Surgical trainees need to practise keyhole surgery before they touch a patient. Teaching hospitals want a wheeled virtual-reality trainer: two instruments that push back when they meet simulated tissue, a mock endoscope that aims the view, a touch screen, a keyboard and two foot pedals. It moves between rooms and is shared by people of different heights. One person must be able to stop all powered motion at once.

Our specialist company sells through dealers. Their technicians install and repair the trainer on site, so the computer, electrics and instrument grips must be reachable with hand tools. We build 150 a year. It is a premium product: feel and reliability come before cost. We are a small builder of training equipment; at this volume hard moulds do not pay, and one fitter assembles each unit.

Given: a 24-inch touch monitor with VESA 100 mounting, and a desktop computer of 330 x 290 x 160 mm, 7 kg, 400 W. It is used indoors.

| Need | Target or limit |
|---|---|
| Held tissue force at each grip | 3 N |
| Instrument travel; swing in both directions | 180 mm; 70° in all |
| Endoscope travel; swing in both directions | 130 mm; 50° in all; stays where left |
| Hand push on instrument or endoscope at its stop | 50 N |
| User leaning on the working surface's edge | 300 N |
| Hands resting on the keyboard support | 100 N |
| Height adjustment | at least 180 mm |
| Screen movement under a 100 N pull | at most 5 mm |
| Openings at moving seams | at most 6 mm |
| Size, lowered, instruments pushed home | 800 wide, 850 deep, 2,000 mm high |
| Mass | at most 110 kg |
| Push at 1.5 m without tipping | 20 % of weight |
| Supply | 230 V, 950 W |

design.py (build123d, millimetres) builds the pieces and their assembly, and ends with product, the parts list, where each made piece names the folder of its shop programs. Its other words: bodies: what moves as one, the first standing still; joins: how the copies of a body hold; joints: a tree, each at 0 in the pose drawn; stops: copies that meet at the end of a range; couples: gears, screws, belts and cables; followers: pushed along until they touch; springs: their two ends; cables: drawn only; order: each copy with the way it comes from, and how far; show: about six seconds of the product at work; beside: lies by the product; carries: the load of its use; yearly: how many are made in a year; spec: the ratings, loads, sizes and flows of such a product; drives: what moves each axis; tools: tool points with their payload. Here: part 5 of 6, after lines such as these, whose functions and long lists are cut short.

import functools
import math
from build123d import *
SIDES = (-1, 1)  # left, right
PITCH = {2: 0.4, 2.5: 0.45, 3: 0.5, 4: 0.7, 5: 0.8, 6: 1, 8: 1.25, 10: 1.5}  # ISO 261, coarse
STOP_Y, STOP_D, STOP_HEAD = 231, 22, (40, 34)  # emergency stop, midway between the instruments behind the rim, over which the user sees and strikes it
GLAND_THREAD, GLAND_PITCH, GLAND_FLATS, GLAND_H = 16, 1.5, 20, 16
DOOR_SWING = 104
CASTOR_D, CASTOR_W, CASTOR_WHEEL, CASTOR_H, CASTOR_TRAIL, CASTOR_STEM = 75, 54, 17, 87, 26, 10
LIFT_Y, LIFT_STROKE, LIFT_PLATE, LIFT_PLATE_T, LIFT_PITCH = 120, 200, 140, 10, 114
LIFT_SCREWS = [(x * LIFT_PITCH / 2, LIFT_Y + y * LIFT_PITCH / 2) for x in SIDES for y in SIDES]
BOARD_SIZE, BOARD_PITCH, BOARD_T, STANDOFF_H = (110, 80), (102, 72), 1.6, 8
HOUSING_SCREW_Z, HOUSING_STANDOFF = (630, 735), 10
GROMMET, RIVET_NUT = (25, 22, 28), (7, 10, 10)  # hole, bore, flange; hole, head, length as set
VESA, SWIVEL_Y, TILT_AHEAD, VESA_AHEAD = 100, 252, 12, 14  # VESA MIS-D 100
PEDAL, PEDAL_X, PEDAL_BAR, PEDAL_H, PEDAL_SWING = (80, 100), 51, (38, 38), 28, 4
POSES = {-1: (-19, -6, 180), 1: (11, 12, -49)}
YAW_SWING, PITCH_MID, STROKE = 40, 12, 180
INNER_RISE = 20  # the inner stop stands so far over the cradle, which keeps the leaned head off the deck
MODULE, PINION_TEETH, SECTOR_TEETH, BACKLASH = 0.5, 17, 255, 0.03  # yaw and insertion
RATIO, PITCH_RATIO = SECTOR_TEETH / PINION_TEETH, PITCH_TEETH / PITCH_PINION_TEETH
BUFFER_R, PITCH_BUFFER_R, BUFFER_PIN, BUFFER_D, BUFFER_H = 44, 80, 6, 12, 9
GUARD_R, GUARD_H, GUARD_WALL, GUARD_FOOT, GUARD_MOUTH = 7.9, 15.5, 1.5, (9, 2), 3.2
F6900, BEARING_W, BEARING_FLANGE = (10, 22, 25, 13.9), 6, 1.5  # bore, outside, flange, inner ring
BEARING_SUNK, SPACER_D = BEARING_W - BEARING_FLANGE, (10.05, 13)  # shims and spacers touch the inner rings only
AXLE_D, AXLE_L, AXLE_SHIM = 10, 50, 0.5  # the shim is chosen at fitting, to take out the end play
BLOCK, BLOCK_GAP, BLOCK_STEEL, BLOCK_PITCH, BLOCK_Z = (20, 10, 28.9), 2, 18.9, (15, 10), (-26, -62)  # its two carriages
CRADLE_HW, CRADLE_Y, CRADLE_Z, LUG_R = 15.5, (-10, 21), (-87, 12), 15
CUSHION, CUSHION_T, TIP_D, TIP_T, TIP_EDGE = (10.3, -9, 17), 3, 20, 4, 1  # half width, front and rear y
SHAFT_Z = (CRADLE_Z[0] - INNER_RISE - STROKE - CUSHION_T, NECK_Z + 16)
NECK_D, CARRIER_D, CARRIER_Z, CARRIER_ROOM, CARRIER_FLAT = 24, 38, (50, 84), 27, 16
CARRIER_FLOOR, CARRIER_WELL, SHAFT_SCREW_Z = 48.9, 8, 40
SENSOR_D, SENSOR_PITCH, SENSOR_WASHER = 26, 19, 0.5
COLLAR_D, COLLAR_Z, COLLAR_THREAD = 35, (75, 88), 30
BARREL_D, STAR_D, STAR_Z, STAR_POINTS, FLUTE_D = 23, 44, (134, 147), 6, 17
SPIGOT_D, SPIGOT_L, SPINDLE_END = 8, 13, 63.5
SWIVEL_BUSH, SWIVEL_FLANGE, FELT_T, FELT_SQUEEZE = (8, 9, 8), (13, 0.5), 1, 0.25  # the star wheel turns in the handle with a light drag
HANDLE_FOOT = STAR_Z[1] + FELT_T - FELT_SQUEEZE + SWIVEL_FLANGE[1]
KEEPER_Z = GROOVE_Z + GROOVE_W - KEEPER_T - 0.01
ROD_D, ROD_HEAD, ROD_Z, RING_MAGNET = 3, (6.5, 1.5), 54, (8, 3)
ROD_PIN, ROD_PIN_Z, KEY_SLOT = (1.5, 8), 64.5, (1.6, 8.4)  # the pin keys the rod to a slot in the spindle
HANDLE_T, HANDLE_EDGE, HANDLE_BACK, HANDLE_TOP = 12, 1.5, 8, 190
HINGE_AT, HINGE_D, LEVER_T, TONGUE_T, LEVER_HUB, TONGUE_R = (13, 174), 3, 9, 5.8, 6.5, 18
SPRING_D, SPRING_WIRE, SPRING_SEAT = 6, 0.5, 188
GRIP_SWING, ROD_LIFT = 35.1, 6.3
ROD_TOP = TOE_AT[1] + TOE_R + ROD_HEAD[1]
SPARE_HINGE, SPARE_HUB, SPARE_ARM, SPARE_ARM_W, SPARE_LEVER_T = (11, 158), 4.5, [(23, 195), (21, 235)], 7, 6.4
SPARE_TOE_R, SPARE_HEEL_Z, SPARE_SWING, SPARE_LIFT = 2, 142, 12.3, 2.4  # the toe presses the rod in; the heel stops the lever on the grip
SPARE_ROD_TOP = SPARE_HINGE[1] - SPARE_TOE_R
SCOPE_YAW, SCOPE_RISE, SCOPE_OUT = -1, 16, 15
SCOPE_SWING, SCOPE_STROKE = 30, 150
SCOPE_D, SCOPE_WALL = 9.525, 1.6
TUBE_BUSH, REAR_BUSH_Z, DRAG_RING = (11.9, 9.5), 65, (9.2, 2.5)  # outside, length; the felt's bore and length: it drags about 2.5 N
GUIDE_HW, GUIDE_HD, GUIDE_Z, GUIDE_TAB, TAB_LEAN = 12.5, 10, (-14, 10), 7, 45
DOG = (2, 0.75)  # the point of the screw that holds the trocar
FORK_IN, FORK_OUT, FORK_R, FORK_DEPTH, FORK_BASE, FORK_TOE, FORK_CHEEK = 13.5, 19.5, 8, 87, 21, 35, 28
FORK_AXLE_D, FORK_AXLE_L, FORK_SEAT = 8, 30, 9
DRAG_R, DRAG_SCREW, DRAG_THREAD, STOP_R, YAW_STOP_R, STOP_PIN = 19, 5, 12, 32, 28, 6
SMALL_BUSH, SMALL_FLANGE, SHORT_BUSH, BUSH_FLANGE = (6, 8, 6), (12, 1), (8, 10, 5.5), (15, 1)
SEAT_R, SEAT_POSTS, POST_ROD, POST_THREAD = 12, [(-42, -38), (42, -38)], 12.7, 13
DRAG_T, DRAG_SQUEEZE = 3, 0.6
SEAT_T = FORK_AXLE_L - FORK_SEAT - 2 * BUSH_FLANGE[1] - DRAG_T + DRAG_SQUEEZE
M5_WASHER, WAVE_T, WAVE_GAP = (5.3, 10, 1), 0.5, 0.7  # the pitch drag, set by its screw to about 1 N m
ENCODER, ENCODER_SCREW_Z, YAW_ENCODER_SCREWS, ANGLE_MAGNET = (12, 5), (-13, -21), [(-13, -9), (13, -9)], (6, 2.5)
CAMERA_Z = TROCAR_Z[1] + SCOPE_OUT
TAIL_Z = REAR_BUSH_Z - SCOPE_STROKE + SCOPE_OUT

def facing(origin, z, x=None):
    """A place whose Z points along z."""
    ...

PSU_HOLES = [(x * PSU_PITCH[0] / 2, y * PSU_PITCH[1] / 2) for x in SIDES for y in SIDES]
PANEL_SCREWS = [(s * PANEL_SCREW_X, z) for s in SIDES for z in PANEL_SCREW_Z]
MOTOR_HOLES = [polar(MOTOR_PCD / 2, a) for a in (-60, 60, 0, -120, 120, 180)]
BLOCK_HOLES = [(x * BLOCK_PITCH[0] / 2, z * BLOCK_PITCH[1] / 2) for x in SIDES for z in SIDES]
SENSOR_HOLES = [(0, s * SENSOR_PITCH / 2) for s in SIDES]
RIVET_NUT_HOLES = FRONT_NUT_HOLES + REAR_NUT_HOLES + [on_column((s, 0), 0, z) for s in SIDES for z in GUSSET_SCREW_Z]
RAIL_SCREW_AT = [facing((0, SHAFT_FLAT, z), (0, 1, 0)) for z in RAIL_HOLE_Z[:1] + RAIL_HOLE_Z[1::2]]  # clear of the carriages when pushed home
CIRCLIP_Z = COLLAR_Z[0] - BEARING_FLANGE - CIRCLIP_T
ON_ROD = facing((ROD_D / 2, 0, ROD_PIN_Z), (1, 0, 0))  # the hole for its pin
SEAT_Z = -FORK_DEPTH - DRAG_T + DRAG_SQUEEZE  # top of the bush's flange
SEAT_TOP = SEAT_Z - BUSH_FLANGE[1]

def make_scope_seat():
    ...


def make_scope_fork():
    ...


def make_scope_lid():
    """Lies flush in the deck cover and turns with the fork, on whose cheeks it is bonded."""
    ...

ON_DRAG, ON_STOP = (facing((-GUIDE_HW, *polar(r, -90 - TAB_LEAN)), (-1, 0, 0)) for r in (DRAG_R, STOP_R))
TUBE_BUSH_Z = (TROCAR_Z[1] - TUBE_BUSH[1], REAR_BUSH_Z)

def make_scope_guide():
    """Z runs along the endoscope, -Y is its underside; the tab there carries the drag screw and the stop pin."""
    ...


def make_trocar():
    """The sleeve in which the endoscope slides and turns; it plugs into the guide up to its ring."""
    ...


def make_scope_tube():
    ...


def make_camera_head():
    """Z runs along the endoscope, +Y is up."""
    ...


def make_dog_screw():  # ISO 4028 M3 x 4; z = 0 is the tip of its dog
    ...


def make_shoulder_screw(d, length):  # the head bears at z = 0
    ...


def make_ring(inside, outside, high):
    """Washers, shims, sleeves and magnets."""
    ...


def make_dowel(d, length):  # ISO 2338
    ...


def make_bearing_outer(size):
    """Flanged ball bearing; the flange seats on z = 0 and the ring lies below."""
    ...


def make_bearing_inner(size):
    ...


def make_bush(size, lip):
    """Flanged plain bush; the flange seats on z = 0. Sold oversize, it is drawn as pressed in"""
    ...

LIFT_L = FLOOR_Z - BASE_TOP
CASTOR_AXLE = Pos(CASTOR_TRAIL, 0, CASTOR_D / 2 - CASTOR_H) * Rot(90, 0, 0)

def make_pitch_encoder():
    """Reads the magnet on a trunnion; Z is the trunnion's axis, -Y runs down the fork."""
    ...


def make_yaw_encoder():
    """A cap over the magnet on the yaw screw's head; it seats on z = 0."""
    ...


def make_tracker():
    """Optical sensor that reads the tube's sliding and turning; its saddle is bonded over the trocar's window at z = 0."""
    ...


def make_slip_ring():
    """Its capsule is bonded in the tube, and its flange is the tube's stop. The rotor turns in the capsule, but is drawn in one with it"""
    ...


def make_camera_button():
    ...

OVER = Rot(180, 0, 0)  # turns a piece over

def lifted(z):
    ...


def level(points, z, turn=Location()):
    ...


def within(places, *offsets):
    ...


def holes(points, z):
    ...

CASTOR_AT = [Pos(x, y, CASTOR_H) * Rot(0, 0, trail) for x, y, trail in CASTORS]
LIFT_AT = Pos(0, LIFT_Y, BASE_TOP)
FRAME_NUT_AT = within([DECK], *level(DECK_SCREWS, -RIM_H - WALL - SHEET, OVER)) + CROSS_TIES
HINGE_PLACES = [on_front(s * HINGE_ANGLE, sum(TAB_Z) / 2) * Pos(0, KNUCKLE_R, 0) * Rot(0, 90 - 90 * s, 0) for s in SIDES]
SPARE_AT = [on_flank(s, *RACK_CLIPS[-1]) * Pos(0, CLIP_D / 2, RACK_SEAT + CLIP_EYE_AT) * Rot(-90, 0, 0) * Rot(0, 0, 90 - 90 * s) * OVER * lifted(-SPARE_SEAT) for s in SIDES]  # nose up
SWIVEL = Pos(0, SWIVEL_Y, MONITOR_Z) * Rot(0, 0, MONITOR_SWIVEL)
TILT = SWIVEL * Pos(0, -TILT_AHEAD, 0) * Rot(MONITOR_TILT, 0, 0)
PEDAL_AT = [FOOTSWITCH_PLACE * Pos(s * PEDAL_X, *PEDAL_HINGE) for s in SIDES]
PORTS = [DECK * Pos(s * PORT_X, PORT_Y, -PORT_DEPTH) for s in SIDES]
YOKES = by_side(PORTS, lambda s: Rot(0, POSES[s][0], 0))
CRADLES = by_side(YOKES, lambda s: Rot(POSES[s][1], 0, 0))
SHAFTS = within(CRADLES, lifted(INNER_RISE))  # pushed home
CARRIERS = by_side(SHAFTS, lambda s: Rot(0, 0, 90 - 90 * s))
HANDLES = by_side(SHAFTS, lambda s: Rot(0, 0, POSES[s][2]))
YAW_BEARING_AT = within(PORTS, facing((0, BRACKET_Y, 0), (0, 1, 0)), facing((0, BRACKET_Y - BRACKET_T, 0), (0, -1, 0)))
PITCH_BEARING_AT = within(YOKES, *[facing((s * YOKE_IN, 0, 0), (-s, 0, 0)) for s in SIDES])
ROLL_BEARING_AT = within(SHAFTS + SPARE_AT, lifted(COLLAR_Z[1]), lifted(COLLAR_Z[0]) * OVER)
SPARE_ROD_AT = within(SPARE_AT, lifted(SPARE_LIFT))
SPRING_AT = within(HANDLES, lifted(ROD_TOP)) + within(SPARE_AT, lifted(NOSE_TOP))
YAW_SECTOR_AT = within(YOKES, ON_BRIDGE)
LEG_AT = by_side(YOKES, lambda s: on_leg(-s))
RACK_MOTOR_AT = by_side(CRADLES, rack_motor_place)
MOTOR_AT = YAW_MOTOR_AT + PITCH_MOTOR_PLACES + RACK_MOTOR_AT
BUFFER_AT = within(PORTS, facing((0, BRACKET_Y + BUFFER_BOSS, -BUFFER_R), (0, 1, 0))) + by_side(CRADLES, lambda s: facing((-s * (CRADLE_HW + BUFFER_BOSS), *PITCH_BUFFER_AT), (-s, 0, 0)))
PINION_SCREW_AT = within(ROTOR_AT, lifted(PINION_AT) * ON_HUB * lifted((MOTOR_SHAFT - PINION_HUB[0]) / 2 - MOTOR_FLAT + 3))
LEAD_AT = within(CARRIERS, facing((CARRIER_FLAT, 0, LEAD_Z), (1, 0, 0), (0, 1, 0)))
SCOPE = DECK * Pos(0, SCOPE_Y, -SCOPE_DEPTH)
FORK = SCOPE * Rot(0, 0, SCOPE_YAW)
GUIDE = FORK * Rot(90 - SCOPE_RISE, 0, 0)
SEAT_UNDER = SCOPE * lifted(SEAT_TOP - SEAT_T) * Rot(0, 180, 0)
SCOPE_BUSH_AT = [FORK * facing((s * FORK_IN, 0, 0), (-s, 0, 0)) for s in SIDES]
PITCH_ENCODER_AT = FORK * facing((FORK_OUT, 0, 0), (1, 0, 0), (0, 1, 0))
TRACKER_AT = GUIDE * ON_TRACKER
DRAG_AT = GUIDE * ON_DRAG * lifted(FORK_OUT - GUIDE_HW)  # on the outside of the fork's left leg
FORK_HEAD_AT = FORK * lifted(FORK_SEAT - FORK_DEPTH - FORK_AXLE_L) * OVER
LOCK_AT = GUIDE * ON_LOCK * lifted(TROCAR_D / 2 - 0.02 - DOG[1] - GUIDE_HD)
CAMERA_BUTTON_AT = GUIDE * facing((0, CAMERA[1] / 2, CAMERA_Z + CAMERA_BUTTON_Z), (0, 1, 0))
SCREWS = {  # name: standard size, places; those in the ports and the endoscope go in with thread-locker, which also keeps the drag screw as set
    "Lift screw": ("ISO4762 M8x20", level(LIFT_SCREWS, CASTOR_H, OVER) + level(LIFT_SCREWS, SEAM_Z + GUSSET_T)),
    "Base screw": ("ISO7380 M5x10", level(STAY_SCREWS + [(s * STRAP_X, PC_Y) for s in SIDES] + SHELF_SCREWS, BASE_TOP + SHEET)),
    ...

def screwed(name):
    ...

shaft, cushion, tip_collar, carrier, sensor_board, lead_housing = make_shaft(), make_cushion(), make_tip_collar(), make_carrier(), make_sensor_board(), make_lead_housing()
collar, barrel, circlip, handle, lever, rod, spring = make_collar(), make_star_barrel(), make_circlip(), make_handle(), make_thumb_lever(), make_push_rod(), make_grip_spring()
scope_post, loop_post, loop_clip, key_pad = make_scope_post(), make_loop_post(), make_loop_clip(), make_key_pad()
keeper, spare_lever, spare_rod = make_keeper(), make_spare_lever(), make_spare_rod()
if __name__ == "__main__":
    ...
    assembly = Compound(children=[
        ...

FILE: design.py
        *[place * cushion for place in within(CRADLES, lifted(CRADLE_Z[1] + INNER_RISE), lifted(CRADLE_Z[0] - CUSHION_T))],  # Cushion
        *[place * tip_collar for place in within(SHAFTS, lifted(SHAFT_Z[0]) * OVER)],  # Tip collar
        *[place * carrier for place in CARRIERS],  # Carrier
        *[place * make_ring(2.2, 5, SENSOR_WASHER) for place in within(CARRIERS, *holes(SENSOR_HOLES, CARRIER_FLOOR))],  # Sensor washer
        *[place * sensor_board for place in within(CARRIERS, lifted(CARRIER_FLOOR + SENSOR_WASHER))],  # Sensor board
        *[place * lead_housing for place in LEAD_AT],  # Lead housing
        *[place * collar for place in CARRIERS + SPARE_AT],  # Port collar
        *[place * make_bearing_outer(F6900) for place in ROLL_BEARING_AT],  # Roll bearing outer
        *[place * make_bearing_inner(F6900) for place in ROLL_BEARING_AT],  # Roll bearing inner
        *[place * make_ring(*SPACER_D, COLLAR_Z[1] - COLLAR_Z[0] - 2 * BEARING_SUNK) for place in within(ROLL_BEARING_AT[::2], OVER * lifted(BEARING_SUNK))],  # Roll spacer
        *[place * barrel for place in HANDLES],  # Star barrel
        *[place * circlip for place in within(HANDLES + SPARE_AT, lifted(CIRCLIP_Z))],  # Circlip
        *[place * handle for place in HANDLES],  # Handle
        *[place * make_bush(SWIVEL_BUSH, SWIVEL_FLANGE) for place in within(HANDLES, lifted(HANDLE_FOOT) * OVER)],  # Handle bush
        *[place * make_ring(SPIGOT_D + 0.2, SWIVEL_FLANGE[0], FELT_T) for place in within(HANDLES, lifted(STAR_Z[1]))],  # Handle felt
        *[place * keeper for place in within(HANDLES, lifted(KEEPER_Z))],  # Keeper
        *[place * lever for place in HANDLES],  # Thumb lever
        *[place * make_dowel(HINGE_D, HANDLE_T) for place in within(HANDLES, facing((HINGE_AT[0], -HANDLE_T / 2, HINGE_AT[1]), (0, 1, 0)))],  # Lever pin
        *[place * rod for place in HANDLES],  # Push rod
        *[place * make_dowel(*ROD_PIN) for place in within(HANDLES + SPARE_ROD_AT, ON_ROD * lifted(-(ROD_D + ROD_PIN[1]) / 2))],  # Rod pin
        *[place * make_ring(ROD_D + 0.04, *RING_MAGNET) for place in within(HANDLES + SPARE_ROD_AT, lifted(ROD_Z))],  # Rod magnet
        *[place * spring for place in SPRING_AT],  # Grip spring
        SCOPE * lifted(SEAT_TOP - SEAT_T) * make_scope_seat(),  # Scope seat-1
        *[SCOPE * place * scope_post for place in level(SEAT_POSTS, SEAT_TOP)],  # Scope post
        *[place * make_bush(SHORT_BUSH, BUSH_FLANGE) for place in (SCOPE * lifted(SEAT_TOP), SEAT_UNDER)],  # Seat bush
        FORK * lifted(SEAT_Z) * make_ring(8.2, BUSH_FLANGE[0], DRAG_T),  # Yaw drag washer-1
        FORK_HEAD_AT * make_shoulder_screw(FORK_AXLE_D, FORK_AXLE_L),  # Fork axle-1
        FORK_HEAD_AT * lifted(5.5) * make_ring(0, *ANGLE_MAGNET),  # Yaw magnet-1
        SEAT_UNDER * make_yaw_encoder(),  # Yaw encoder-1
        FORK * make_scope_fork(),  # Scope fork-1
        FORK * make_scope_lid(),  # Scope lid-1
        FORK * Pos(0, -YAW_STOP_R, -FORK_DEPTH - 10) * make_dowel(STOP_PIN, 24),  # Yaw stop pin-1
        *[place * make_bush(SMALL_BUSH, SMALL_FLANGE) for place in SCOPE_BUSH_AT],  # Fork bush
        GUIDE * make_scope_guide(),  # Scope guide-1
        GUIDE * ON_STOP * lifted(-GUIDE_HW - 20) * make_dowel(STOP_PIN, 40),  # Pitch stop pin-1
        GUIDE * make_trocar(),  # Trocar-1
        LOCK_AT * make_dog_screw(),  # Trocar screw-1
        *[GUIDE * lifted(z) * make_ring(SCOPE_D + 0.05, *TUBE_BUSH) for z in TUBE_BUSH_Z],  # Tube bush
        GUIDE * lifted(TUBE_BUSH_Z[0] - DRAG_RING[1]) * make_ring(DRAG_RING[0], TUBE_BUSH[0], DRAG_RING[1]),  # Drag ring-1
        *[GUIDE * facing((s * FORK_OUT, 0, 0), (-s, 0, 0)) * make_dowel(SMALL_BUSH[0], 12) for s in SIDES],  # Guide trunnion
        *[place * make_ring(*M5_WASHER) for place in (GUIDE * ON_DRAG, DRAG_AT)],  # Pitch drag washer
        DRAG_AT * lifted(M5_WASHER[2]) * make_ring(*M5_WASHER),  # Backing washer-1
        DRAG_AT * lifted(2 * M5_WASHER[2]) * make_ring(*M5_WASHER[:2], WAVE_T),  # Wave washer-1
        PITCH_ENCODER_AT * make_ring(0, *ANGLE_MAGNET),  # Pitch magnet-1
        PITCH_ENCODER_AT * make_pitch_encoder(),  # Pitch encoder-1
        TRACKER_AT * make_tracker(),  # Tube tracker-1
        GUIDE * lifted(TAIL_Z) * make_scope_tube(),  # Scope tube-1
        GUIDE * lifted(TAIL_Z) * make_slip_ring(),  # Slip ring-1
        GUIDE * lifted(CAMERA_Z) * make_camera_head(),  # Camera head-1
        CAMERA_BUTTON_AT * make_camera_button(),  # Camera button-1
        *[place * screw for place, screw in screwed("Lift screw")],  # Lift screw
        *[place * screw for place, screw in screwed("Base screw")],  # Base screw
        *[place * screw for place, screw in screwed("Shell screw")],  # Shell screw
        *[place * screw for place, screw in screwed("Supply screw")],  # Supply screw
        *[place * screw for place, screw in screwed("Inlet screw")],  # Inlet screw
        *[place * screw for place, screw in screwed("Fan screw")],  # Fan screw
        *[place * screw for place, screw in screwed("Strip screw")],  # Strip screw
        *[place * screw for place, screw in screwed("Earth screw")],  # Earth screw
        *[place * screw for place, screw in screwed("Catch screw")],  # Catch screw
        *[place * screw for place, screw in screwed("Skirt screw")],  # Skirt screw
        *[place * screw for place, screw in screwed("Frame screw")],  # Frame screw
        *[place * screw for place, screw in screwed("Board screw")],  # Board screw
        *[place * screw for place, screw in screwed("Foot bolt")],  # Foot bolt
        *[place * screw for place, screw in screwed("Column screw")],  # Column screw
        *[place * screw for place, screw in screwed("Filler screw")],  # Filler screw
        *[place * screw for place, screw in screwed("Housing screw")],  # Housing screw
        *[place * screw for place, screw in screwed("Sleeve screw")],  # Sleeve screw
        *[place * screw for place, screw in screwed("Bracket screw")],  # Bracket screw
        *[place * screw for place, screw in screwed("Tray screw")],  # Tray screw
        *[place * screw for place, screw in screwed("Mount screw")],  # Mount screw
        *[place * screw for place, screw in screwed("Monitor screw")],  # Monitor screw
        *[place * screw for place, screw in screwed("Rack screw")],  # Rack screw
        *[place * screw for place, screw in screwed("Post screw")],  # Post screw
        *[place * screw for place, screw in screwed("Deck screw")],  # Deck screw
        *[place * screw for place, screw in screwed("Port screw")],  # Port screw
        *[place * screw for place, screw in screwed("Sector screw")],  # Sector screw
        *[place * screw for place, screw in screwed("Motor screw")],  # Motor screw
        *[place * screw for place, screw in screwed("Guard screw")],  # Guard screw
        *[place * screw for place, screw in screwed("Tip screw")],  # Tip screw
        *[place * screw for place, screw in screwed("Carrier screw")],  # Carrier screw
        *[place * screw for place, screw in screwed("Sensor screw")],  # Sensor screw
        *[place * screw for place, screw in screwed("Lead housing screw")],  # Lead housing screw
        *[place * screw for place, screw in screwed("Drag screw")],  # Drag screw
        *[place * screw for place, screw in screwed("Seat screw")],  # Seat screw
        *[place * screw for place, screw in screwed("Yaw encoder screw")],  # Yaw encoder screw
        *[place * screw for place, screw in screwed("Pitch encoder screw")],  # Pitch encoder screw
        *[place * screw for place, screw in screwed("Loop post screw")],  # Loop post screw
        *[place * screw for place, screw in screwed("Clip screw")],  # Clip screw
        *[place * screw for place, screw in screwed("Panel screw")],  # Panel screw
        *[place * screw for place, screw in screwed("Earth stud")],  # Earth stud
        *[place * screw for place, screw in screwed("Cross screw")],  # Cross screw
        *[place * screw for place, screw in screwed("Relay screw")],  # Relay screw
        *[place * screw for place, screw in screwed("Arm screw")],  # Arm screw
        *[place * screw for place, screw in screwed("Rail screw")],  # Rail screw
        *[place * screw for place, screw in screwed("Carriage screw")],  # Carriage screw
        *[place * screw for place, screw in screwed("Gusset screw")],  # Gusset screw
        *[place * screw for place, screw in screwed("Stop post screw")],  # Stop post screw
        *[place * screw for place, screw in screwed("Keeper screw")],  # Keeper screw
    ])


# ---------------------------------------------------------------- product


def made(material, finish, **more):
    return {"material": material, "finish": finish, **more}


def bought(name, material, finish, grams, *threads):
    return {"bought": name, "material": material, "finish": finish, "grams": grams, **({"threads": list(threads)} if threads else {})}


def thread(male, d, start, end, at=(0, 0), pitch=None):
    return {"male": male, "d": d, "pitch": pitch or PITCH[d], "from": [*at, start], "to": [*at, end]}


WHITE, TEAL, BLACK, BLUE = "#e6e8df paint", "#14707c paint", "#141416 plastic", "#1466b4 anodised aluminium"
ANODISED = "#141416 anodised aluminium"
ALUMINIUM, HARD_ALUMINIUM, DARK, STEEL = "aluminium 6061-T6", "aluminium 7075-T6", "#2a2d36 paint", "mild steel S235"
CASTOR = "twin-wheel castor 75 with soft tyres, 54 wide, M10 x 15, brake, 75 kg"
LIFT = "lifting column actuator with worm gear motor 24 V 3 A and lead screw, 1500 N, 12 mm/s, stroke 200, with limit switches and Hall sensor"
MOTOR = "coreless DC motor 32 x 72, 24 V 2 A, 1.7 ohm, 120 mN m, 200 mN m peak, with 1000-line encoder and index"
MIDDLE_MOTOR = "coreless DC motor 32 x 57, 24 V 2 A, 1.6 ohm, 73 mN m, 120 mN m peak, with 1000-line encoder and index"
SHORT_MOTOR = "coreless DC motor 30 x 45, 24 V 1.1 A, 5 ohm, 45 mN m, 150 mN m peak, with 1000-line encoder and index"
GUIDEWAY = "miniature profile rail 9, 280 long, with two standard carriages, 1.86 kN, lightly preloaded"
MOUNT = "tilt and swivel mount VESA 100 with friction hinges, 12 kg"
SCREEN_UNIT = "24-inch touch monitor 1920 x 1080 with HDMI input, 24 V 40 W, VESA 100"
PEDALS = "double foot switch, momentary, 5 A, 196 x 146"
BEARING = "flanged ball bearing F6900ZZ, 10 x 22 x 6, flange 25 x 1.5"

MADE = {
    "Base plate": made(STEEL, "zinc steel"),
    "Shell stay": made("steel DC01", "zinc steel"),
    "Computer shelf": made("steel DC01", "zinc steel"),
    "Loop post": made("steel DC01", "zinc steel"),
    "Computer strap": made("steel DC01", "zinc steel"),
    "Connector panel": made("steel DC01", "zinc steel"),
    "Door catch": made("PETG", BLACK),
    "Lower shell": made("ABS", WHITE),
    "Left door": made("ABS", TEAL),
    "Right door": made("ABS", TEAL),
    "Door knuckle": made("ABS", TEAL),
    "Hinge block": made("ABS", WHITE),
    "Strike": made("galvanised steel DX51D", "zinc steel"),
    "Floor plate": made(STEEL, "zinc steel"),
    "Seam band": made("ABS", TEAL),

    "Lift skirt": made("ABS", "#e6e8df plastic"),
    "Skirt hoop": made("ABS", "#e6e8df plastic"),
    "Left frame": made("steel DC01", DARK),
    "Right frame": made("steel DC01", DARK),
    "Cross frame": made("steel DC01", DARK),
    "Drive board": made("FR4", "green"),
    "Upper shell": made("ABS", WHITE),
    "Deck rim": made("ABS", WHITE),
    "Port plate": made(ALUMINIUM, ANODISED),
    "Deck cover": made("rubber CR", "#101016 rubber"),
    "Holder rack": made("acetal (POM)", BLACK),
    "Holder plaque": made("ABS", BLACK),
    "Holder post": made("acetal (POM)", BLACK),
    "Holder clip": made("acetal (POM)", "#14707c plastic"),
    "Spare handle": made(ALUMINIUM, ANODISED),
    "Spare lever": made(ALUMINIUM, ANODISED),
    "Spare rod": made("stainless steel 304", "stainless steel"),
    "Spare nose": made("stainless steel 303", "stainless steel"),
    "Column foot": made(ALUMINIUM, "aluminium"),
    "Left gusset": made(STEEL, "zinc steel"),
    "Right gusset": made(STEEL, "zinc steel"),
    "Column": made("aluminium 6063-T6", DARK),
    "Column sleeve": made("PETG", "#2a2d36 plastic"),
    "Rear housing": made("ABS", WHITE),
    "Housing filler": made("steel DC01", WHITE),
    "Stop post": made("PETG", "#e0b414 plastic"),
    "Tray bracket": made(STEEL, "#3a4050 paint"),
    "Tray": made(ALUMINIUM, DARK),
    "Yaw bracket": made(ALUMINIUM, ANODISED),
    "Yoke": made(ALUMINIUM, ANODISED),
    "Sector": made(HARD_ALUMINIUM, ANODISED),
    "Pitch sector": made(HARD_ALUMINIUM, ANODISED),
    "Pinion": made("brass C360", "brass"),
    "Pitch pinion": made("brass C360", "brass"),
    "Left cradle": made(ALUMINIUM, ANODISED),
    "Right cradle": made(ALUMINIUM, ANODISED),
    "Pinion guard": made("resin", "#3c3e44 plastic"),
    "Shaft": made(HARD_ALUMINIUM, ANODISED),
    "Cushion": made("rubber NBR", "black rubber"),
    "Tip collar": made(ALUMINIUM, "aluminium"),
    "Carrier": made(ALUMINIUM, ANODISED, threads=[thread(False, COLLAR_THREAD, CARRIER_Z[1], COLLAR_Z[0], pitch=1)]),
    "Sensor board": made("FR4", "green"),
    "Lead housing": made("resin", "#3c3e44 plastic"),
    "Port collar": made("stainless steel 303", "stainless steel", threads=[thread(True, COLLAR_THREAD, COLLAR_Z[0], CARRIER_Z[1] - 2, pitch=1)]),
    "Star barrel": made(ALUMINIUM, BLUE),
    "Handle": made(ALUMINIUM, BLUE),
    "Keeper": made("phosphor bronze", "bronze"),
    "Thumb lever": made(ALUMINIUM, BLUE),
    "Push rod": made("stainless steel 304", "stainless steel"),
    "Grip spring": made("stainless steel 304", "stainless steel"),
    "Scope seat": made(ALUMINIUM, "aluminium"),
    "Scope post": made(ALUMINIUM, "aluminium"),
    "Scope fork": made(HARD_ALUMINIUM, ANODISED),
    "Scope lid": made("resin", "#101016 plastic"),
    "Scope guide": made(HARD_ALUMINIUM, ANODISED),
    "Trocar": made(HARD_ALUMINIUM, ANODISED),
    "Scope tube": made(HARD_ALUMINIUM, ANODISED),
    "Camera head": made("ABS", BLACK),
}

STANDARD = {
    "Stay nut": "CLINCH M5", "Frame nut": "CLINCH M5", "Loop post nut": "CLINCH M5", "Inlet nut": "ISO4032 M3", "Fan nut": "ISO4032 M4", "Earth nut": "ISO4032 M5", "Castor nut": "ISO4035 M10", "Foot nut": "ISO4032 M8",
    "Door magnet": "MAGNET 10x3", "Pinion screw": "ISO4026 M2.5x3",
    "Hinge pin": "ISO2338 3x20", "Bracket dowel": "ISO2338 3x12", "Sector dowel": "ISO2338 4x10", "Lever pin": "ISO2338 3x12", "Spare pin": "ISO2338 3x12",
    "Stop post insert": "INSERT M4x8", "Key pin": "ISO2338 3x20", "Rod pin": "ISO2338 1.5x8", "Trunnion": "ISO2338 10x16", "Buffer pin": "ISO2338 6x18",
    "Guide trunnion": "ISO2338 6x12", "Yaw stop pin": "ISO2338 6x24", "Pitch stop pin": "ISO2338 6x40",
    "Pitch drag washer": "NYLON M5", "Backing washer": "ISO7089 M5", "Wave washer": "DIN137 M5",
    **{name: size for name, (size, _) in SCREWS.items()},
}

BOUGHT = {
    "Castor stem": bought(CASTOR, "zinc steel", "zinc steel", 35, thread(True, CASTOR_STEM, 0, 15)),
    "Castor hood": bought(CASTOR, "PA6", "#26282a plastic", 70),
    "Castor wheels": bought(CASTOR, "PA6", "#b8bab8 plastic", 85),
    "Castor tyre": bought(CASTOR, "TPU", "#26282a plastic", 15),
    "Lift foot": bought(LIFT, "aluminium", "aluminium", 2600, *[thread(False, 8, 0, LIFT_PLATE_T, (x, y - LIFT_Y)) for x, y in LIFT_SCREWS]),
    "Lift head": bought(LIFT, "aluminium", "aluminium", 4900, *[thread(False, 8, LIFT_L, LIFT_L - LIFT_PLATE_T, (x, y - LIFT_Y)) for x, y in LIFT_SCREWS]),
    "Computer": bought("desktop computer with graphics card, 100-240 V 400 W, 330 x 290 x 160", "steel", "#202226 paint", 7000),
    "Power supply": bought("enclosed power supply 100-240 V, 24 V 500 W, with terminal covers, 232 x 81 x 31", "aluminium", "aluminium", 900, *[thread(False, 4, 0, 7, at) for at in PSU_HOLES]),
    "Drive relay": bought("power relay with screw terminals, coil 24 V 2 W with diode, two poles 25 A 28 V DC", "PBT-GF30", BLACK, 120),
    "Emergency stop": bought("emergency stop button 22 mm, 40 mm head, twist release, 1 NC, 24 V 3 A", "PA6", "#c0281e plastic", 45, thread(True, STOP_D, 0, -14, pitch=1)),
    "Stop nut": bought("panel nut M22x1, hexagon 27, 5 thick, nylon", "PA6", BLACK, 1.5, thread(False, STOP_D, 0, 5, pitch=1)),
    "Safety edge": bought("miniature safety edge, hollow TPE profile 5 x 4 that bends sideways to R 20, 2 m, self-adhesive, 8.2 kOhm end resistor, 24 V 10 mA", "TPE", "black rubber", 36),
    "Loop clip": bought("screw-on nylon cable clamp for a bundle of 16 mm, black", "PA6", BLACK, 2),
    "Keyboard pad": bought("self-adhesive hook-and-loop pad, both halves, 50 x 25 x 2", "PA6", BLACK, 1.2),
    "Mains inlet": bought("IEC appliance inlet C14 with two-pole switch, fuse, filter and terminal boot, 10 A, flange 50 x 51.5", "PA6", BLACK, 28),
    "Fan": bought("axial fan 120 x 120 x 38, 24 V 6.7 W, 185 m3/h", "PBT-GF30", BLACK, 304),
    "Fan guard": bought("wire finger guard for a 120 mm fan, holes 105 apart, steel", "steel", "chrome", 31),
    "Footswitch socket": bought("circular panel socket M12 x 1, 4 poles, 2 A", "brass", "nickel", 12, thread(True, 12, 0, -14, pitch=1)),
    **{f"{name} fuse": bought(f"panel fuse holder M12 x 1 with slow fuse 5 x 20, {amps} A", "PA6", BLACK, 7, thread(True, 12, 0, -10, pitch=1)) for name, amps in (("Drive", 10), ("Monitor", 2.5), ("Fan", 1))},
    "Socket nut": bought("thin panel nut M12x1, hexagon 14, 2 thick, brass", "brass", "nickel", 1.1, thread(False, 12, 0, 2, pitch=1)),
    "Lift button": bought("panel push button M12 x 1, momentary, 24 V 2 A", "PA6", "#3a3c3e plastic", 6, thread(True, 12, 0, -16, pitch=1)),
    "Button nut": bought("thin panel nut M12x1, hexagon 14, 2 thick, brass", "brass", "nickel", 1.1, thread(False, 12, 0, 2, pitch=1)),
    "Terminal strip": bought("covered terminal block, 3 poles, 2.5 mm2, 450 V, 24 A", "PA6", "#d8d8d0 plastic", 24),
    "Earth lug": bought("crimp ring terminal M5, 1.5-2.5 mm2", "copper", "tin", 1.5),
    "Toothed washer": bought("toothed lock washer M5, DIN 6798 A, 5.3 x 10 x 0.6", "spring steel", "zinc steel", 0.25),
    **dict.fromkeys(("Rivet nut", "Panel rivet nut"), bought("blind rivet nut M5, countersunk head, sheet 1.5-4, steel", "zinc steel", "zinc steel", 2, thread(False, 5, 6 - RIVET_NUT[2], -RIVET_NUT[2]))),
    "Grommet": {**bought("snap-in cable grommet for a 25 mm hole, bore 22, 3 mm panel, nylon", "PA6", BLACK, 1.2), "flexible": True},
    "Riser grommet": {**bought("snap-in cable grommet for a 63.5 mm hole, bore 60.5, 6.35 mm panel, nylon", "PA6", BLACK, 5), "flexible": True},
    "Board standoff": bought("brass standoff M3 x 8 with stud 6", "brass", "brass", 1.8, thread(True, 3, -0.75, -6), thread(False, 3, STANDOFF_H, 2)),
    "Housing standoff": bought("brass standoff M5 x 10 with stud 10", "brass", "brass", 5, thread(True, 5, -1.2, -10), thread(False, 5, HOUSING_STANDOFF, 2)),
    "Column plug": bought("ribbed end plug for tube 63.5 x 38.1", "LDPE", BLACK, 12),
    "Keyboard": bought("USB keyboard with trackball, 5 V 0.1 A, 404 x 150", "ABS", BLACK, 720),
    "Mount base": bought(MOUNT, "steel", "black paint", 170),
    "Mount knuckle": bought(MOUNT, "steel", "black paint", 90),
    "Mount plate": bought(MOUNT, "steel", "black paint", 320),
    "Monitor": bought(SCREEN_UNIT, "ABS", "#0c0c0e plastic", 6200, *[thread(False, 4, 0, 9, (x * VESA / 2, y * VESA / 2)) for x in SIDES for y in SIDES]),
    "Screen": bought(SCREEN_UNIT, "glass", "#dfe3fa plastic", 1200),
    "Cable clamp": bought("self-adhesive cable clamp 20 x 26 for a bundle of 11 mm, nylon", "PA6", BLACK, 1.8),
    "Footswitch": bought(PEDALS, "steel", "#121212 paint", 750),
    "Pedal": bought(PEDALS, "steel", "#1e1e1e paint", 160),
    **{f"{name} bearing {ring}": bought(BEARING, "bearing steel 100Cr6", "steel", grams) for name in ("Yaw", "Pitch", "Roll") for ring, grams in (("outer", 7), ("inner", 3.5))},
    "Yaw axle": bought("shoulder screw ISO 7379 10 x 50, M8", "alloy steel 12.9", "blackened steel", 45, thread(True, 8, -AXLE_L - 2.6, -AXLE_L - 13)),
    "Fork axle": bought("shoulder screw ISO 7379 8 x 30, M6", "alloy steel 12.9", "blackened steel", 19, thread(True, 6, -FORK_AXLE_L - 2.6, -FORK_AXLE_L - 11)),
    "Yaw spacer": bought("bearing spacer sleeve 10 x 13 x 28, steel", "steel", "steel", 11.8),
    "Roll spacer": bought("bearing spacer sleeve 10 x 13 x 4, steel", "steel", "steel", 1.7),
    "Axle shim": bought("shim ring 10 x 13 x 0.5, steel", "steel", "steel", 0.21),
    "Buffer": bought("polyurethane sleeve 5.8 x 12 x 9, 90 Shore A", "TPU", "black rubber", 0.93),
    "Motor": bought(MOTOR, "steel", "blackened steel", 285, *[thread(False, 3, 0, -5.5, at) for at in MOTOR_HOLES]),
    "Motor rotor": bought(MOTOR, "steel", "steel", 55),
    "Pitch motor": bought(MIDDLE_MOTOR, "steel", "blackened steel", 215, *[thread(False, 3, 0, -5.5, at) for at in MOTOR_HOLES]),
    "Pitch rotor": bought(MIDDLE_MOTOR, "steel", "steel", 42),
    "Insertion motor": bought(SHORT_MOTOR, "steel", "blackened steel", 165, *[thread(False, 3, 0, -5.5, at) for at in MOTOR_HOLES]),
    "Insertion rotor": bought(SHORT_MOTOR, "steel", "steel", 30),
    "Lead gland": bought("split cable gland M16 x 1.5, cable 2 to 3 mm, nylon", "PA6", BLACK, 6, thread(True, GLAND_THREAD, 0, -6, pitch=GLAND_PITCH)),
    "Rail": bought(GUIDEWAY, "bearing steel", "ground steel", 106),
    "Carriage": bought(GUIDEWAY, "bearing steel", "ground steel", 16, *[{"male": False, "d": 3, "pitch": PITCH[3], "from": [x, BLOCK[1], z], "to": [x, BLOCK[1] - 3.2, z]} for x, z in BLOCK_HOLES]),
    "Handle bush": bought("flanged plain bush 8 x 9 x 8, flange 13, plastic", "filled PA6 with solid lubricant", "dark grey plastic", 0.21),
    "Handle felt": bought("felt washer 8.2 x 13 x 1", "felt", "black felt", 0.03),
    "Drag ring": bought("felt ring 9.2 x 11.9 x 2.5", "felt", "grey felt", 0.04),
    "Trocar screw": bought("set screw with dog point ISO 4028 M3 x 4", "alloy steel", "blackened steel", 0.15, thread(True, 3, DOG[1], 4)),
    **dict.fromkeys(("Yaw magnet", "Pitch magnet"), bought("disc magnet 6 x 2.5, magnetised across, neodymium", "neodymium magnet", "nickel", 0.53)),
    "Seat bush": bought("flanged plain bush 8 x 10 x 5.5, flange 15, plastic", "filled PA6 with solid lubricant", "dark grey plastic", 0.37),
    "Fork bush": bought("flanged plain bush 6 x 8 x 6, flange 12, plastic", "filled PA6 with solid lubricant", "dark grey plastic", 0.28),
    "Tube bush": bought("plain sleeve bush 9.525 x 11.9 x 9.5, plastic", "filled PA6 with solid lubricant", "dark grey plastic", 0.55),
    "Yaw drag washer": bought("rubber washer 8.2 x 15 x 3", "rubber NBR", "black rubber", 0.5),
    "Sensor washer": bought("nylon washer 2.2 x 5 x 0.5", "PA6", "white plastic", 0.01),
    "Circlip": {**bought("shaft circlip DIN 471 10 x 1, groove 9.6 x 1.1", "spring steel", "blackened steel", 0.4), "flexible": True},
    "Rod magnet": bought("ring magnet 8 x 3 x 3, magnetised across, neodymium", "neodymium magnet", "nickel", 0.97),
    "Yaw encoder": bought("12-bit magnetic angle sensor module with cap, 5 V 0.1 W", "PA6", BLACK, 6),
    "Pitch encoder": bought("12-bit magnetic angle sensor module, flat, 5 V 0.1 W", "PA6", BLACK, 3),
    "Tube tracker": bought("optical motion sensor module, two axes, I2C, 3.3 V 0.1 W", "PC", BLACK, 3),
    "Slip ring": bought("miniature slip ring capsule 6.25 x 18 with flange 11.5 x 3, 2 ways, 24 V 1 A", "aluminium", ANODISED, 2.2),
    "Camera button": bought("push button 16 mm, momentary, 24 V 50 mA", "PC", "#1fae7c plastic", 3),
}

PIECES = {
    **{name: {"folder": name.lower().replace(" ", "_"), **piece} for name, piece in MADE.items()},
    **{name: {"bought": size} for name, size in STANDARD.items()},
    **BOUGHT,
}


def point(place, x=0, y=0, z=0):
    return [round(v, 3) for v in (place * Pos(x, y, z)).position]


def way(place, x=0, y=0, z=1):
    return [round(v, 6) for v in (place * Pos(x, y, z)).position - place.position]


def some(name, *numbers):
    return [f"{name}-{n}" for n in numbers]


def first(name, count):
    return some(name, *range(1, count + 1))


def every(*names):
    """All copies of these screws."""
    return [copy for name in names for copy in first(name, len(SCREWS[name][1]))]


def own(k, *names, each=1, after=0):
    """The copies that belong to the left (k = 0) or right (k = 1) one of a pair."""
    return [copy for name in names for copy in some(name, *range(after + k * each + 1, after + (k + 1) * each + 1))]


def motor_parts(number):
    """Case and rotor. The motors count on from yaw over pitch to insertion."""
    axis, k = divmod(number - 1, 2)
    return own(k, *(("Motor", "Motor rotor"), ("Pitch motor", "Pitch rotor"), ("Insertion motor", "Insertion rotor"))[axis])


def joint(name, kind, on, moves, place, axis, span=None, **more):
    return {"name": name, "type": kind, "on": on, "moves": moves, "at": point(place), "axis": way(place, *axis), **({"range": list(span)} if span else {}), **more}


def stop(name, at, *between):
    return {"joint": name, "at": at, "between": list(between)}


HANDS = ("left", "right")
PINIONS = [*some("Pinion", 1, 2), *first("Pitch pinion", 2), *some("Pinion", 3, 4)]  # in the order of the motors
X, Y, Z = (1, 0, 0), (0, 1, 0), (0, 0, 1)
RACK_RATIO = 360 / (math.pi * MODULE * PINION_TEETH)  # degrees a mm
SWING_DRIVE, RACK_DRIVE = (1.7, 2.8, 360), (10, 33, 500)  # rated, peak, speed: the motors through their gears, at 95 %
SWIVEL_RANGE, TILT_RANGE = (-41.5, 33.5), (-35.8, 10)
RIVET_NUTS, PANEL_NUTS = first("Rivet nut", len(RIVET_NUT_HOLES)), first("Panel rivet nut", len(PANEL_SCREWS))
SCOPE_IN = -SCOPE_OUT
SCOPE_YAW_RANGE = (-SCOPE_SWING - SCOPE_YAW, SCOPE_SWING - SCOPE_YAW)

BODIES = {
    "base": ["Base plate-1"],
    "lift": [
        *[f"{name}-1" for name in ("Lift head", "Floor plate", "Seam band", "Lift skirt", "Left frame", "Right frame", "Upper shell", "Deck rim", "Port plate", "Deck cover", "Column foot", "Column", "Column plug",
                                   "Column sleeve", "Housing filler", "Rear housing", "Tray bracket", "Tray", "Keyboard", "Mount base", "Scope seat", "Yaw encoder",
                                   "Cross frame", "Safety edge", "Drive relay", "Stop post", "Emergency stop", "Stop nut", "Skirt hoop", "Left gusset", "Right gusset")],
        *[copy for name in ("Lift button", "Button nut", "Holder rack", "Holder plaque", "Holder post", "Spare handle", "Spare nose", "Spare pin", "Housing standoff", "Yaw bracket", "Buffer", "Buffer pin", "Motor",
                            "Pinion guard", "Guard screw", "Lead gland", "Riser grommet", "Scope post", "Seat bush") for copy in first(name, 2)],
        *[copy for name in ("Keyboard pad", "Foot nut", "Bracket dowel", "Yaw bearing outer", "Motor screw") for copy in first(name, 4)],
        *first("Frame nut", len(FRAME_NUT_AT)), *own(1, "Loop post", "Loop post nut", "Loop clip", "Clip screw", each=2), *own(1, "Loop post screw", each=4),
        *first("Board standoff", 12), *first("Drive board", 3), *first("Holder clip", 8), *some("Lift screw", 5, 6, 7, 8), "Earth lug-4", "Toothed washer-4", "Earth screw-4",
        *RIVET_NUTS, *first("Grommet", 6), *first("Stop post insert", 4), *own(1, "Roll spacer", "Circlip", each=2), *own(1, "Roll bearing inner", each=4),
        *every("Skirt screw", "Frame screw", "Board screw", "Foot bolt", "Column screw", "Filler screw", "Housing screw", "Sleeve screw", "Bracket screw", "Tray screw", "Mount screw", "Rack screw", "Post screw", "Deck screw", "Port screw",
               "Seat screw", "Yaw encoder screw", "Cross screw", "Relay screw", "Gusset screw", "Stop post screw"),
    ],
    "scope fork": ["Scope fork-1", "Scope lid-1", "Yaw drag washer-1", "Fork axle-1", "Yaw magnet-1", "Yaw stop pin-1", "Pitch encoder-1", *first("Fork bush", 2), *every("Pitch encoder screw")],
    "scope guide": ["Scope guide-1", "Pitch magnet-1", "Tube tracker-1", "Drag ring-1", "Backing washer-1", "Wave washer-1", "Drag screw-1", "Pitch stop pin-1", "Trocar-1", "Trocar screw-1",
                    *first("Guide trunnion", 2), *first("Pitch drag washer", 2), *first("Tube bush", 2)],
    "scope": ["Scope tube-1", "Slip ring-1", "Camera head-1", "Camera button-1"],
    "monitor arm": ["Mount knuckle-1"],
    "monitor": ["Mount plate-1", "Monitor-1", "Screen-1", "Cable clamp-1", *every("Monitor screw")],
}
# The ranges run from stop to stop; "after" gives the depth from which all of a range is free.
JOINTS = [
    joint("lift", "slide", "base", "lift", LIFT_AT, Z, (0, LIFT_STROKE)),
    joint("scope yaw", "hinge", "lift", "scope fork", FORK, Z, SCOPE_YAW_RANGE, holds_by=["Yaw drag washer-1", "Seat bush-1"]),
    joint("scope pitch", "hinge", "scope fork", "scope guide", FORK, (-1, 0, 0), (0, 2 * SCOPE_SWING), holds_by=["Pitch drag washer-2", "Scope fork-1"]),
    joint("scope", "turn-slide", "scope guide", "scope", GUIDE, Z, (SCOPE_IN, SCOPE_STROKE + SCOPE_IN), holds_by=["Drag ring-1", "Scope tube-1"]),
    joint("monitor swivel", "hinge", "lift", "monitor arm", SWIVEL, Z, SWIVEL_RANGE, holds_by=["Mount base-1", "Mount knuckle-1"]),
    joint("monitor tilt", "hinge", "monitor arm", "monitor", TILT, X, TILT_RANGE, holds_by=["Mount knuckle-1", "Mount plate-1"]),
]
STOPS = [
    stop("lift", 0, "Lift foot-1", "Lift head-1"),
    *[stop("scope yaw", end, "Yaw stop pin-1", "Scope seat-1") for end in SCOPE_YAW_RANGE],
    *[stop("scope pitch", end, "Pitch stop pin-1", "Scope fork-1") for end in (0, 2 * SCOPE_SWING)],
    stop("scope.slide", SCOPE_IN, "Camera head-1", "Trocar-1"),
    stop("scope.slide", SCOPE_STROKE + SCOPE_IN, "Slip ring-1", "Tube bush-2"),
]
JOINS = [
    *[[f"Stay nut-{n}", f"Shell stay-{n}", "press"] for n in range(1, 5)],
    *[[f"Frame nut-{n}", "Left frame-1" if place.position.X < 0 else "Right frame-1", "press"] for n, place in enumerate(FRAME_NUT_AT, 1)],
    *[[*own(k, "Loop post nut", "Loop post"), "press"] for k in range(4)],
    *[[pad, copy, "glue"] for pad in first("Keyboard pad", 4) for copy in ("Tray-1", "Keyboard-1")],
    ["Seam band-1", "Floor plate-1", "glue"], ["Deck rim-1", "Upper shell-1", "glue"], ["Deck cover-1", "Port plate-1", "rests"], ["Safety edge-1", "Seam band-1", "glue"], ["Skirt hoop-1", "Lift skirt-1", "glue"],
    ["Column plug-1", "Column-1", "press"], ["Cable clamp-1", "Monitor-1", "glue"],
    ["Yaw stop pin-1", "Scope fork-1", "press"], ["Scope lid-1", "Scope fork-1", "glue"], ["Yaw magnet-1", "Fork axle-1", "glue"], ["Pitch magnet-1", "Guide trunnion-2", "glue"],
    ["Camera head-1", "Scope tube-1", "glue"], ["Camera button-1", "Camera head-1", "glue"], ["Slip ring-1", "Scope tube-1", "glue"], ["Tube tracker-1", "Trocar-1", "glue"],
    ["Pitch stop pin-1", "Scope guide-1", "press"], *[[nut, "Lower shell-1", "crimp"] for nut in PANEL_NUTS],
    *[[nut, "Column-1", "crimp"] for nut in RIVET_NUTS],  # upset behind the wall
    *[[f"Grommet-{n}", f"{wall}-1", "snap"] for n, wall in enumerate(("Column", "Column", "Column", "Left gusset", "Right gusset", "Housing filler"), 1)],
    *[[grommet, "Floor plate-1", "snap"] for grommet in first("Riser grommet", 2)], *[[insert, "Stop post-1", "press"] for insert in first("Stop post insert", 4)],
]
COUPLES, FOLLOWERS, SPRINGS, TOOLS = [], [], [], []
DRIVES = [{"joint": "lift", "by": ["Lift foot-1", "Lift head-1"], "rated": 1500, "peak": 1500, "speed": 12, "brake": True}]  # the brake is the worm, which locks itself

for n, place in enumerate(CASTOR_AT):
    BODIES[f"castor {n + 1}"] = own(n, "Castor hood")
    BODIES[f"wheels {n + 1}"] = own(n, "Castor wheels") + own(n, "Castor tyre", each=2)
    JOINTS += [joint(f"castor {n + 1}", "hinge", "base", f"castor {n + 1}", place, Z), joint(f"wheels {n + 1}", "hinge", f"castor {n + 1}", f"wheels {n + 1}", place * CASTOR_AXLE, Z)]

for k, (s, hand) in enumerate(zip(SIDES, HANDS)):
    yaw, pitch, _ = POSES[s]
    door, cradle_copy, n = f"{hand.title()} door-1", f"{hand.title()} cradle-1", k + 1
    yaw_range, pitch_range = (-YAW_SWING - yaw, YAW_SWING - yaw), (PITCH_MID - YAW_SWING - pitch, PITCH_MID + YAW_SWING - pitch)
    BODIES |= {
        f"{hand} door": [door, *own(k, "Door knuckle", "Strike")],
        f"{hand} pedal": own(k, "Pedal"),
        f"{hand} yoke": own(k, "Yoke", "Yaw axle", "Axle shim", "Yaw spacer", "Sector", "Pitch sector", "Sector dowel") + own(k, "Sector dowel", after=2)
        + own(k, "Yaw bearing inner", "Pitch bearing outer", "Sector screw", "Arm screw", each=2),
        f"{hand} cradle": [cradle_copy, *own(k, "Pitch motor", "Insertion motor"), *own(k, "Buffer", "Buffer pin", "Pinion guard", "Guard screw", after=2), *own(k, "Carriage screw", each=8),
                           *own(k, "Pitch bearing inner", "Trunnion", "Carriage", "Cushion", each=2), *own(k, "Motor screw", each=2, after=4), *own(k, "Motor screw", each=2, after=8)],
        f"{hand} shaft": own(k, "Shaft", "Key pin", "Rail", "Tip collar", "Tip screw", "Carrier", "Carrier screw", "Sensor board", "Lead housing", "Port collar")
        + own(k, "Sensor washer", "Sensor screw", "Lead housing screw", "Roll bearing outer", each=2) + own(k, "Rail screw", each=len(RAIL_SCREW_AT)),
        f"{hand} barrel": own(k, "Star barrel", "Roll spacer", "Circlip", "Handle felt") + own(k, "Roll bearing inner", each=2),
        f"{hand} handle": own(k, "Handle", "Handle bush", "Keeper", "Keeper screw", "Lever pin"),
        f"{hand} lever": own(k, "Thumb lever"),
        f"{hand} rod": own(k, "Push rod", "Rod pin", "Rod magnet", "Grip spring"),
        f"{hand} spare collar": own(k, "Port collar", after=2) + own(k, "Roll bearing outer", each=2, after=4),
        f"{hand} spare lever": own(k, "Spare lever"),
        f"{hand} spare rod": own(k, "Spare rod") + own(k, "Rod pin", "Rod magnet", "Grip spring", after=2),
    }
    JOINTS += [
        joint(f"{hand} yaw", "hinge", "lift", f"{hand} yoke", PORTS[k], Y, yaw_range, after={f"{hand} insertion": 80}),
        joint(f"{hand} pitch", "hinge", f"{hand} yoke", f"{hand} cradle", YOKES[k], X, pitch_range, after={f"{hand} insertion": 90}),
        joint(f"{hand} insertion", "slide", f"{hand} cradle", f"{hand} shaft", CRADLES[k], Z, (0, STROKE)),
        joint(f"{hand} roll", "hinge", f"{hand} shaft", f"{hand} barrel", CRADLES[k], Z, holds_by="hand"),
        joint(f"{hand} swivel", "hinge", f"{hand} barrel", f"{hand} handle", CRADLES[k], Z, holds_by=own(k, "Handle felt", "Handle bush")),
        joint(f"{hand} grip", "hinge", f"{hand} handle", f"{hand} lever", HANDLES[k] * Pos(HINGE_AT[0], 0, HINGE_AT[1]), Y, (0, GRIP_SWING)),
        joint(f"{hand} rod", "slide", f"{hand} barrel", f"{hand} rod", HANDLES[k], Z, (0, ROD_LIFT)),
        joint(f"{hand} spare roll", "hinge", "lift", f"{hand} spare collar", SPARE_AT[k], Z, holds_by="hand"),
        joint(f"{hand} spare grip", "hinge", "lift", f"{hand} spare lever", SPARE_AT[k] * Pos(SPARE_HINGE[0], 0, SPARE_HINGE[1]), (0, -1, 0), (0, SPARE_SWING)),
        joint(f"{hand} spare rod", "slide", "lift", f"{hand} spare rod", SPARE_AT[k], (0, 0, -1), (0, SPARE_LIFT)),
        joint(f"{hand} door", "hinge", "base", f"{hand} door", HINGE_PLACES[k], Z, (0, DOOR_SWING), holds_by=own(k, "Door magnet", "Strike")),
        joint(f"{hand} pedal", "hinge", "base", f"{hand} pedal", PEDAL_AT[k], X, (0, PEDAL_SWING), holds_by=["Footswitch-1", f"Pedal-{n}"]),
    ]
    for m, (axis, on, mate, ratio, rated, peak, speed) in enumerate((("yaw", "lift", f"Sector-{n}", -RATIO, *SWING_DRIVE), ("pitch", f"{hand} cradle", f"Pitch sector-{n}", -s * PITCH_RATIO, *SWING_DRIVE),
                                                                     ("insertion", f"{hand} cradle", f"Shaft-{n}", -s * RACK_RATIO, *RACK_DRIVE))):
        name, number = f"{hand} {axis} rotor", n + 2 * m
        BODIES[name] = [motor_parts(number)[1], PINIONS[number - 1], f"Pinion screw-{number}"]
        JOINTS.append(joint(name, "hinge", on, name, MOTOR_AT[number - 1], Z))
        COUPLES.append({"follows": name, "drive": f"{hand} {axis}", "ratio": ratio, "between": [PINIONS[number - 1], mate]})
        DRIVES.append({"joint": f"{hand} {axis}", "by": motor_parts(number), "rated": rated, "peak": peak, "speed": speed})
    STOPS += [
        stop(f"{hand} insertion", 0, f"Carrier-{n}", f"Cushion-{2 * k + 1}"), stop(f"{hand} insertion", STROKE, f"Tip collar-{n}", f"Cushion-{2 * k + 2}"),
        *[stop(f"{hand} grip", end, *own(k, "Thumb lever", "Handle")) for end in (0, GRIP_SWING)],
        *[stop(f"{hand} spare grip", end, *own(k, "Spare lever", "Spare handle")) for end in (0, SPARE_SWING)],
        stop(f"{hand} door", 0, *own(k, "Strike", "Door magnet")), stop(f"{hand} door", DOOR_SWING, f"Door knuckle-{n}", "Lower shell-1"),
    ]
    FOLLOWERS += [{"joint": f"{hand} rod", "between": own(k, "Push rod", "Thumb lever"), "toward": -1}, {"joint": f"{hand} spare rod", "between": own(k, "Spare rod", "Spare lever"), "toward": -1}]
    SPRINGS.append({"copy": f"Grip spring-{n}", "from": [f"{hand} rod", point(HANDLES[k], z=ROD_TOP)], "to": [f"{hand} handle", point(HANDLES[k], z=SPRING_SEAT)]})
    SPRINGS.append({"copy": f"Grip spring-{n + 2}", "from": ["lift", point(SPRING_AT[k + 2])], "to": [f"{hand} spare rod", point(SPARE_AT[k], z=SPARE_ROD_TOP - ROD_HEAD[1])]})
    TOOLS.append({"on": f"Handle-{n}", "at": point(HANDLES[k], 0, 0, HANDLE_TOP), "payload_kg": 0.3})  # 3 N of tissue contact
    JOINS += [
        [f"Door knuckle-{n}", door, "glue"], [f"Strike-{n}", door, "glue"], [f"Hinge block-{n}", "Lower shell-1", "glue"], [f"Door magnet-{n}", "Door catch-1", "glue"],
        [*own(k, "Spare nose", "Spare handle"), "glue"], [f"Spare nose-{n}", f"Holder clip-{3 * n}", "rests"], [*own(k, "Rod magnet", "Push rod"), "glue"],
        *[[pin, f"Hinge block-{n}", "glue"] for pin in own(k, "Hinge pin", each=2)],
        *[[f"{part}-{n + 2}", f"Spare rod-{n}", "glue"] for part in ("Rod magnet", "Rod pin")], [*own(k, "Spare pin", "Spare handle"), "press"], [*own(k, "Key pin", "Shaft"), "press"],
        *[[outer, f"Port collar-{n + 2}", "press"] for outer in own(k, "Roll bearing outer", each=2, after=4)],
        [f"Buffer pin-{n}", f"Yaw bracket-{n}", "press"], [f"Buffer pin-{n + 2}", cradle_copy, "press"], *[[*own(k, "Buffer", "Buffer pin", after=after), "press"] for after in (0, 2)],
        *[[*own(k, part, "Handle"), "press"] for part in ("Lever pin", "Handle bush")], [*own(k, "Rod pin", "Push rod"), "glue"],
        *[[dowel, f"Yoke-{n}", "press"] for dowel in some("Sector dowel", n, n + 2)], *[[cushion, cradle_copy, "glue"] for cushion in own(k, "Cushion", each=2)],
        [f"Seat bush-{n}", "Scope seat-1", "press"], [f"Fork bush-{n}", "Scope fork-1", "press"], [f"Guide trunnion-{n}", "Scope guide-1", "press"], [f"Tube bush-{n}", "Trocar-1", "press"],
        *[[copy, holder, "press"] for name, holder in (("Bracket dowel", f"Yaw bracket-{n}"), ("Yaw bearing outer", f"Yaw bracket-{n}"), ("Pitch bearing outer", f"Yoke-{n}"),
                                                      ("Trunnion", cradle_copy), ("Roll bearing outer", f"Port collar-{n}")) for copy in own(k, name, each=2)],
        *[[inner, trunnion, "press"] for inner, trunnion in zip(own(k, "Pitch bearing inner", each=2), own(k, "Trunnion", each=2))],
    ]


# ---------------------------------------------------------------- order of assembly

WORLD = Location()


def put(copies, place=WORLD, travel=30, side=Z):
    return {"put": [copies] if isinstance(copies, str) else copies, "from": way(place, *side), "travel": travel}


def led(copies, place, *moves):
    """In by several straight moves, given from its place outward."""
    return {"put": [copies] if isinstance(copies, str) else copies, "path": [way(place, *move) for move in moves]}


def group(name, *steps):
    return {"group": name, "steps": list(steps)}


def start(*copies):
    return {"put": list(copies)}


def screw_in(name, *numbers):
    """Steps for these screws, those that point the same way together."""
    size, places = SCREWS[name]
    sets = {}
    for n in numbers or range(1, len(places) + 1):
        sets.setdefault(tuple(way(places[n - 1])), []).append(f"{name}-{n}")
    return [{"put": copies, "from": list(axis), "travel": int(size.split("x")[1]) + 1} for axis, copies in sets.items()]


def pair(k, after=0):
    return after + 2 * k + 1, after + 2 * k + 2


def bearings(name, places, k):
    """A pair, with its spacer between them if it has one."""
    near, far = (put([f"{name} bearing outer-{n}", f"{name} bearing inner-{n}"], places[n - 1], 7) for n in pair(k))
    return [near, *[put(f"{name} spacer-{k + 1}", places[2 * k + 1], 35)] * (f"{name} spacer" in BOUGHT), far]


DOWNWARD = (0, 0, -1)


def motor_group(number):
    return group(f"motor {number}", start(*motor_parts(number)), put(PINIONS[number - 1], MOTOR_AT[number - 1], 15), put(f"Pinion screw-{number}", PINION_SCREW_AT[number - 1], 5))


def buffer_steps(number):
    return [put(f"Buffer pin-{number}", BUFFER_AT[number - 1], 19), put(f"Buffer-{number}", BUFFER_AT[number - 1], BUFFER_H + 1)]


def swing_motor_steps(number, travel):
    place = MOTOR_AT[number - 1]
    return [put(f"@motor {number}", place, travel, DOWNWARD), *screw_in("Motor screw", *pair(number - 1)), put(f"Pinion guard-{number}", place, GUARD_H + 1), *screw_in("Guard screw", number)]


def port_steps(k):
    """A force port, built on the bench."""
    hand, n, (a, b) = HANDS[k], k + 1, pair(k)
    port, yoke, cradle = PORTS[k], YOKES[k], CRADLES[k]
    return [
        *[motor_group(n + after) for after in (0, 2, 4)],
        group(f"{hand} bracket", start(f"Yaw bracket-{n}"), *bearings("Yaw", YAW_BEARING_AT, k), put(some("Bracket dowel", a, b), port, 8), *buffer_steps(n), *swing_motor_steps(n, 40)),
        group(f"{hand} yoke", start(f"Yoke-{n}"), *bearings("Pitch", PITCH_BEARING_AT, k), put(f"Sector dowel-{n}", YAW_SECTOR_AT[k], 7), put(f"Sector dowel-{n + 2}", LEG_AT[k], 7),
              put(f"Sector-{n}", YAW_SECTOR_AT[k], 12), *screw_in("Sector screw", a, b)),
        group(f"{hand} shaft", start(f"Shaft-{n}"), put([f"Rail-{n}", *some("Carriage", a, b)], cradle, 10, Y), *screw_in("Rail screw", *range(k * len(RAIL_SCREW_AT) + 1, n * len(RAIL_SCREW_AT) + 1)),
              put(f"Tip collar-{n}", cradle, 5, DOWNWARD), *screw_in("Tip screw", n), put(f"Key pin-{n}", cradle, 18, Y)),
        group(f"{hand} port", start(f"{hand.title()} cradle-1"), put(f"Cushion-{a}", cradle, 5), put(f"Cushion-{b}", cradle, 5, DOWNWARD),
              put(f"@{hand} shaft", cradle, 42, (0, -1, 0)), *screw_in("Carriage screw", *range(8 * k + 1, 8 * n + 1)),
              put(f"@motor {n + 4}", RACK_MOTOR_AT[k], 20, DOWNWARD), *screw_in("Motor screw", *pair(k, 8)),
              put(f"@{hand} yoke", yoke, 60, (0, -1, 0)), put(f"Trunnion-{a}", cradle, 21, (-1, 0, 0)), put(f"Trunnion-{b}", cradle, 21, X),
              put(f"Pitch sector-{n}", LEG_AT[k], 10), *screw_in("Arm screw", a, b), *buffer_steps(n + 2), *swing_motor_steps(n + 2, 45),
              put(f"@{hand} bracket", port, 16, (0, -1, 0)), put(f"Axle shim-{n}", port, 5, (0, -1, 0)), put(f"Yaw axle-{n}", port, 65, (0, -1, 0))),
    ]


def handle_steps(k):
    """Carrier and handle, fitted over the deck."""
    hand, n, (a, b), place = HANDS[k], k + 1, pair(k), HANDLES[k]
    return [
        group(f"{hand} grip", start(f"Handle-{n}"), put(f"Handle bush-{n}", place, 9, DOWNWARD)),
        group(f"{hand} handle", start(f"Port collar-{n}"), *bearings("Roll", ROLL_BEARING_AT, k), put(f"Star barrel-{n}", place, 28), put(f"Circlip-{n}", place, 11, DOWNWARD), put(f"Handle felt-{n}", place, 14),
              put(f"Push rod-{n}", place, 108), put(f"Rod pin-{n}", place, 10, X), put(f"Rod magnet-{n}", place, 4, DOWNWARD), put(f"Grip spring-{n}", place, 5), put(f"@{hand} grip", place, 42), put(f"Keeper-{n}", place, 12, Y),
              *screw_in("Keeper screw", n), led(f"Thumb lever-{n}", place, (6, 0, 0), (24, 0, 12)), put(f"Lever pin-{n}", place, 13, Y)),
        put(f"Carrier-{n}", place, 16), *screw_in("Carrier screw", n), put(some("Sensor washer", a, b), place, 30), put(f"Sensor board-{n}", place, 30), *screw_in("Sensor screw", a, b),
        put(f"Lead housing-{n}", LEAD_AT[k], 6), *screw_in("Lead housing screw", a, b), put(f"@{hand} handle", place, 32),
    ]
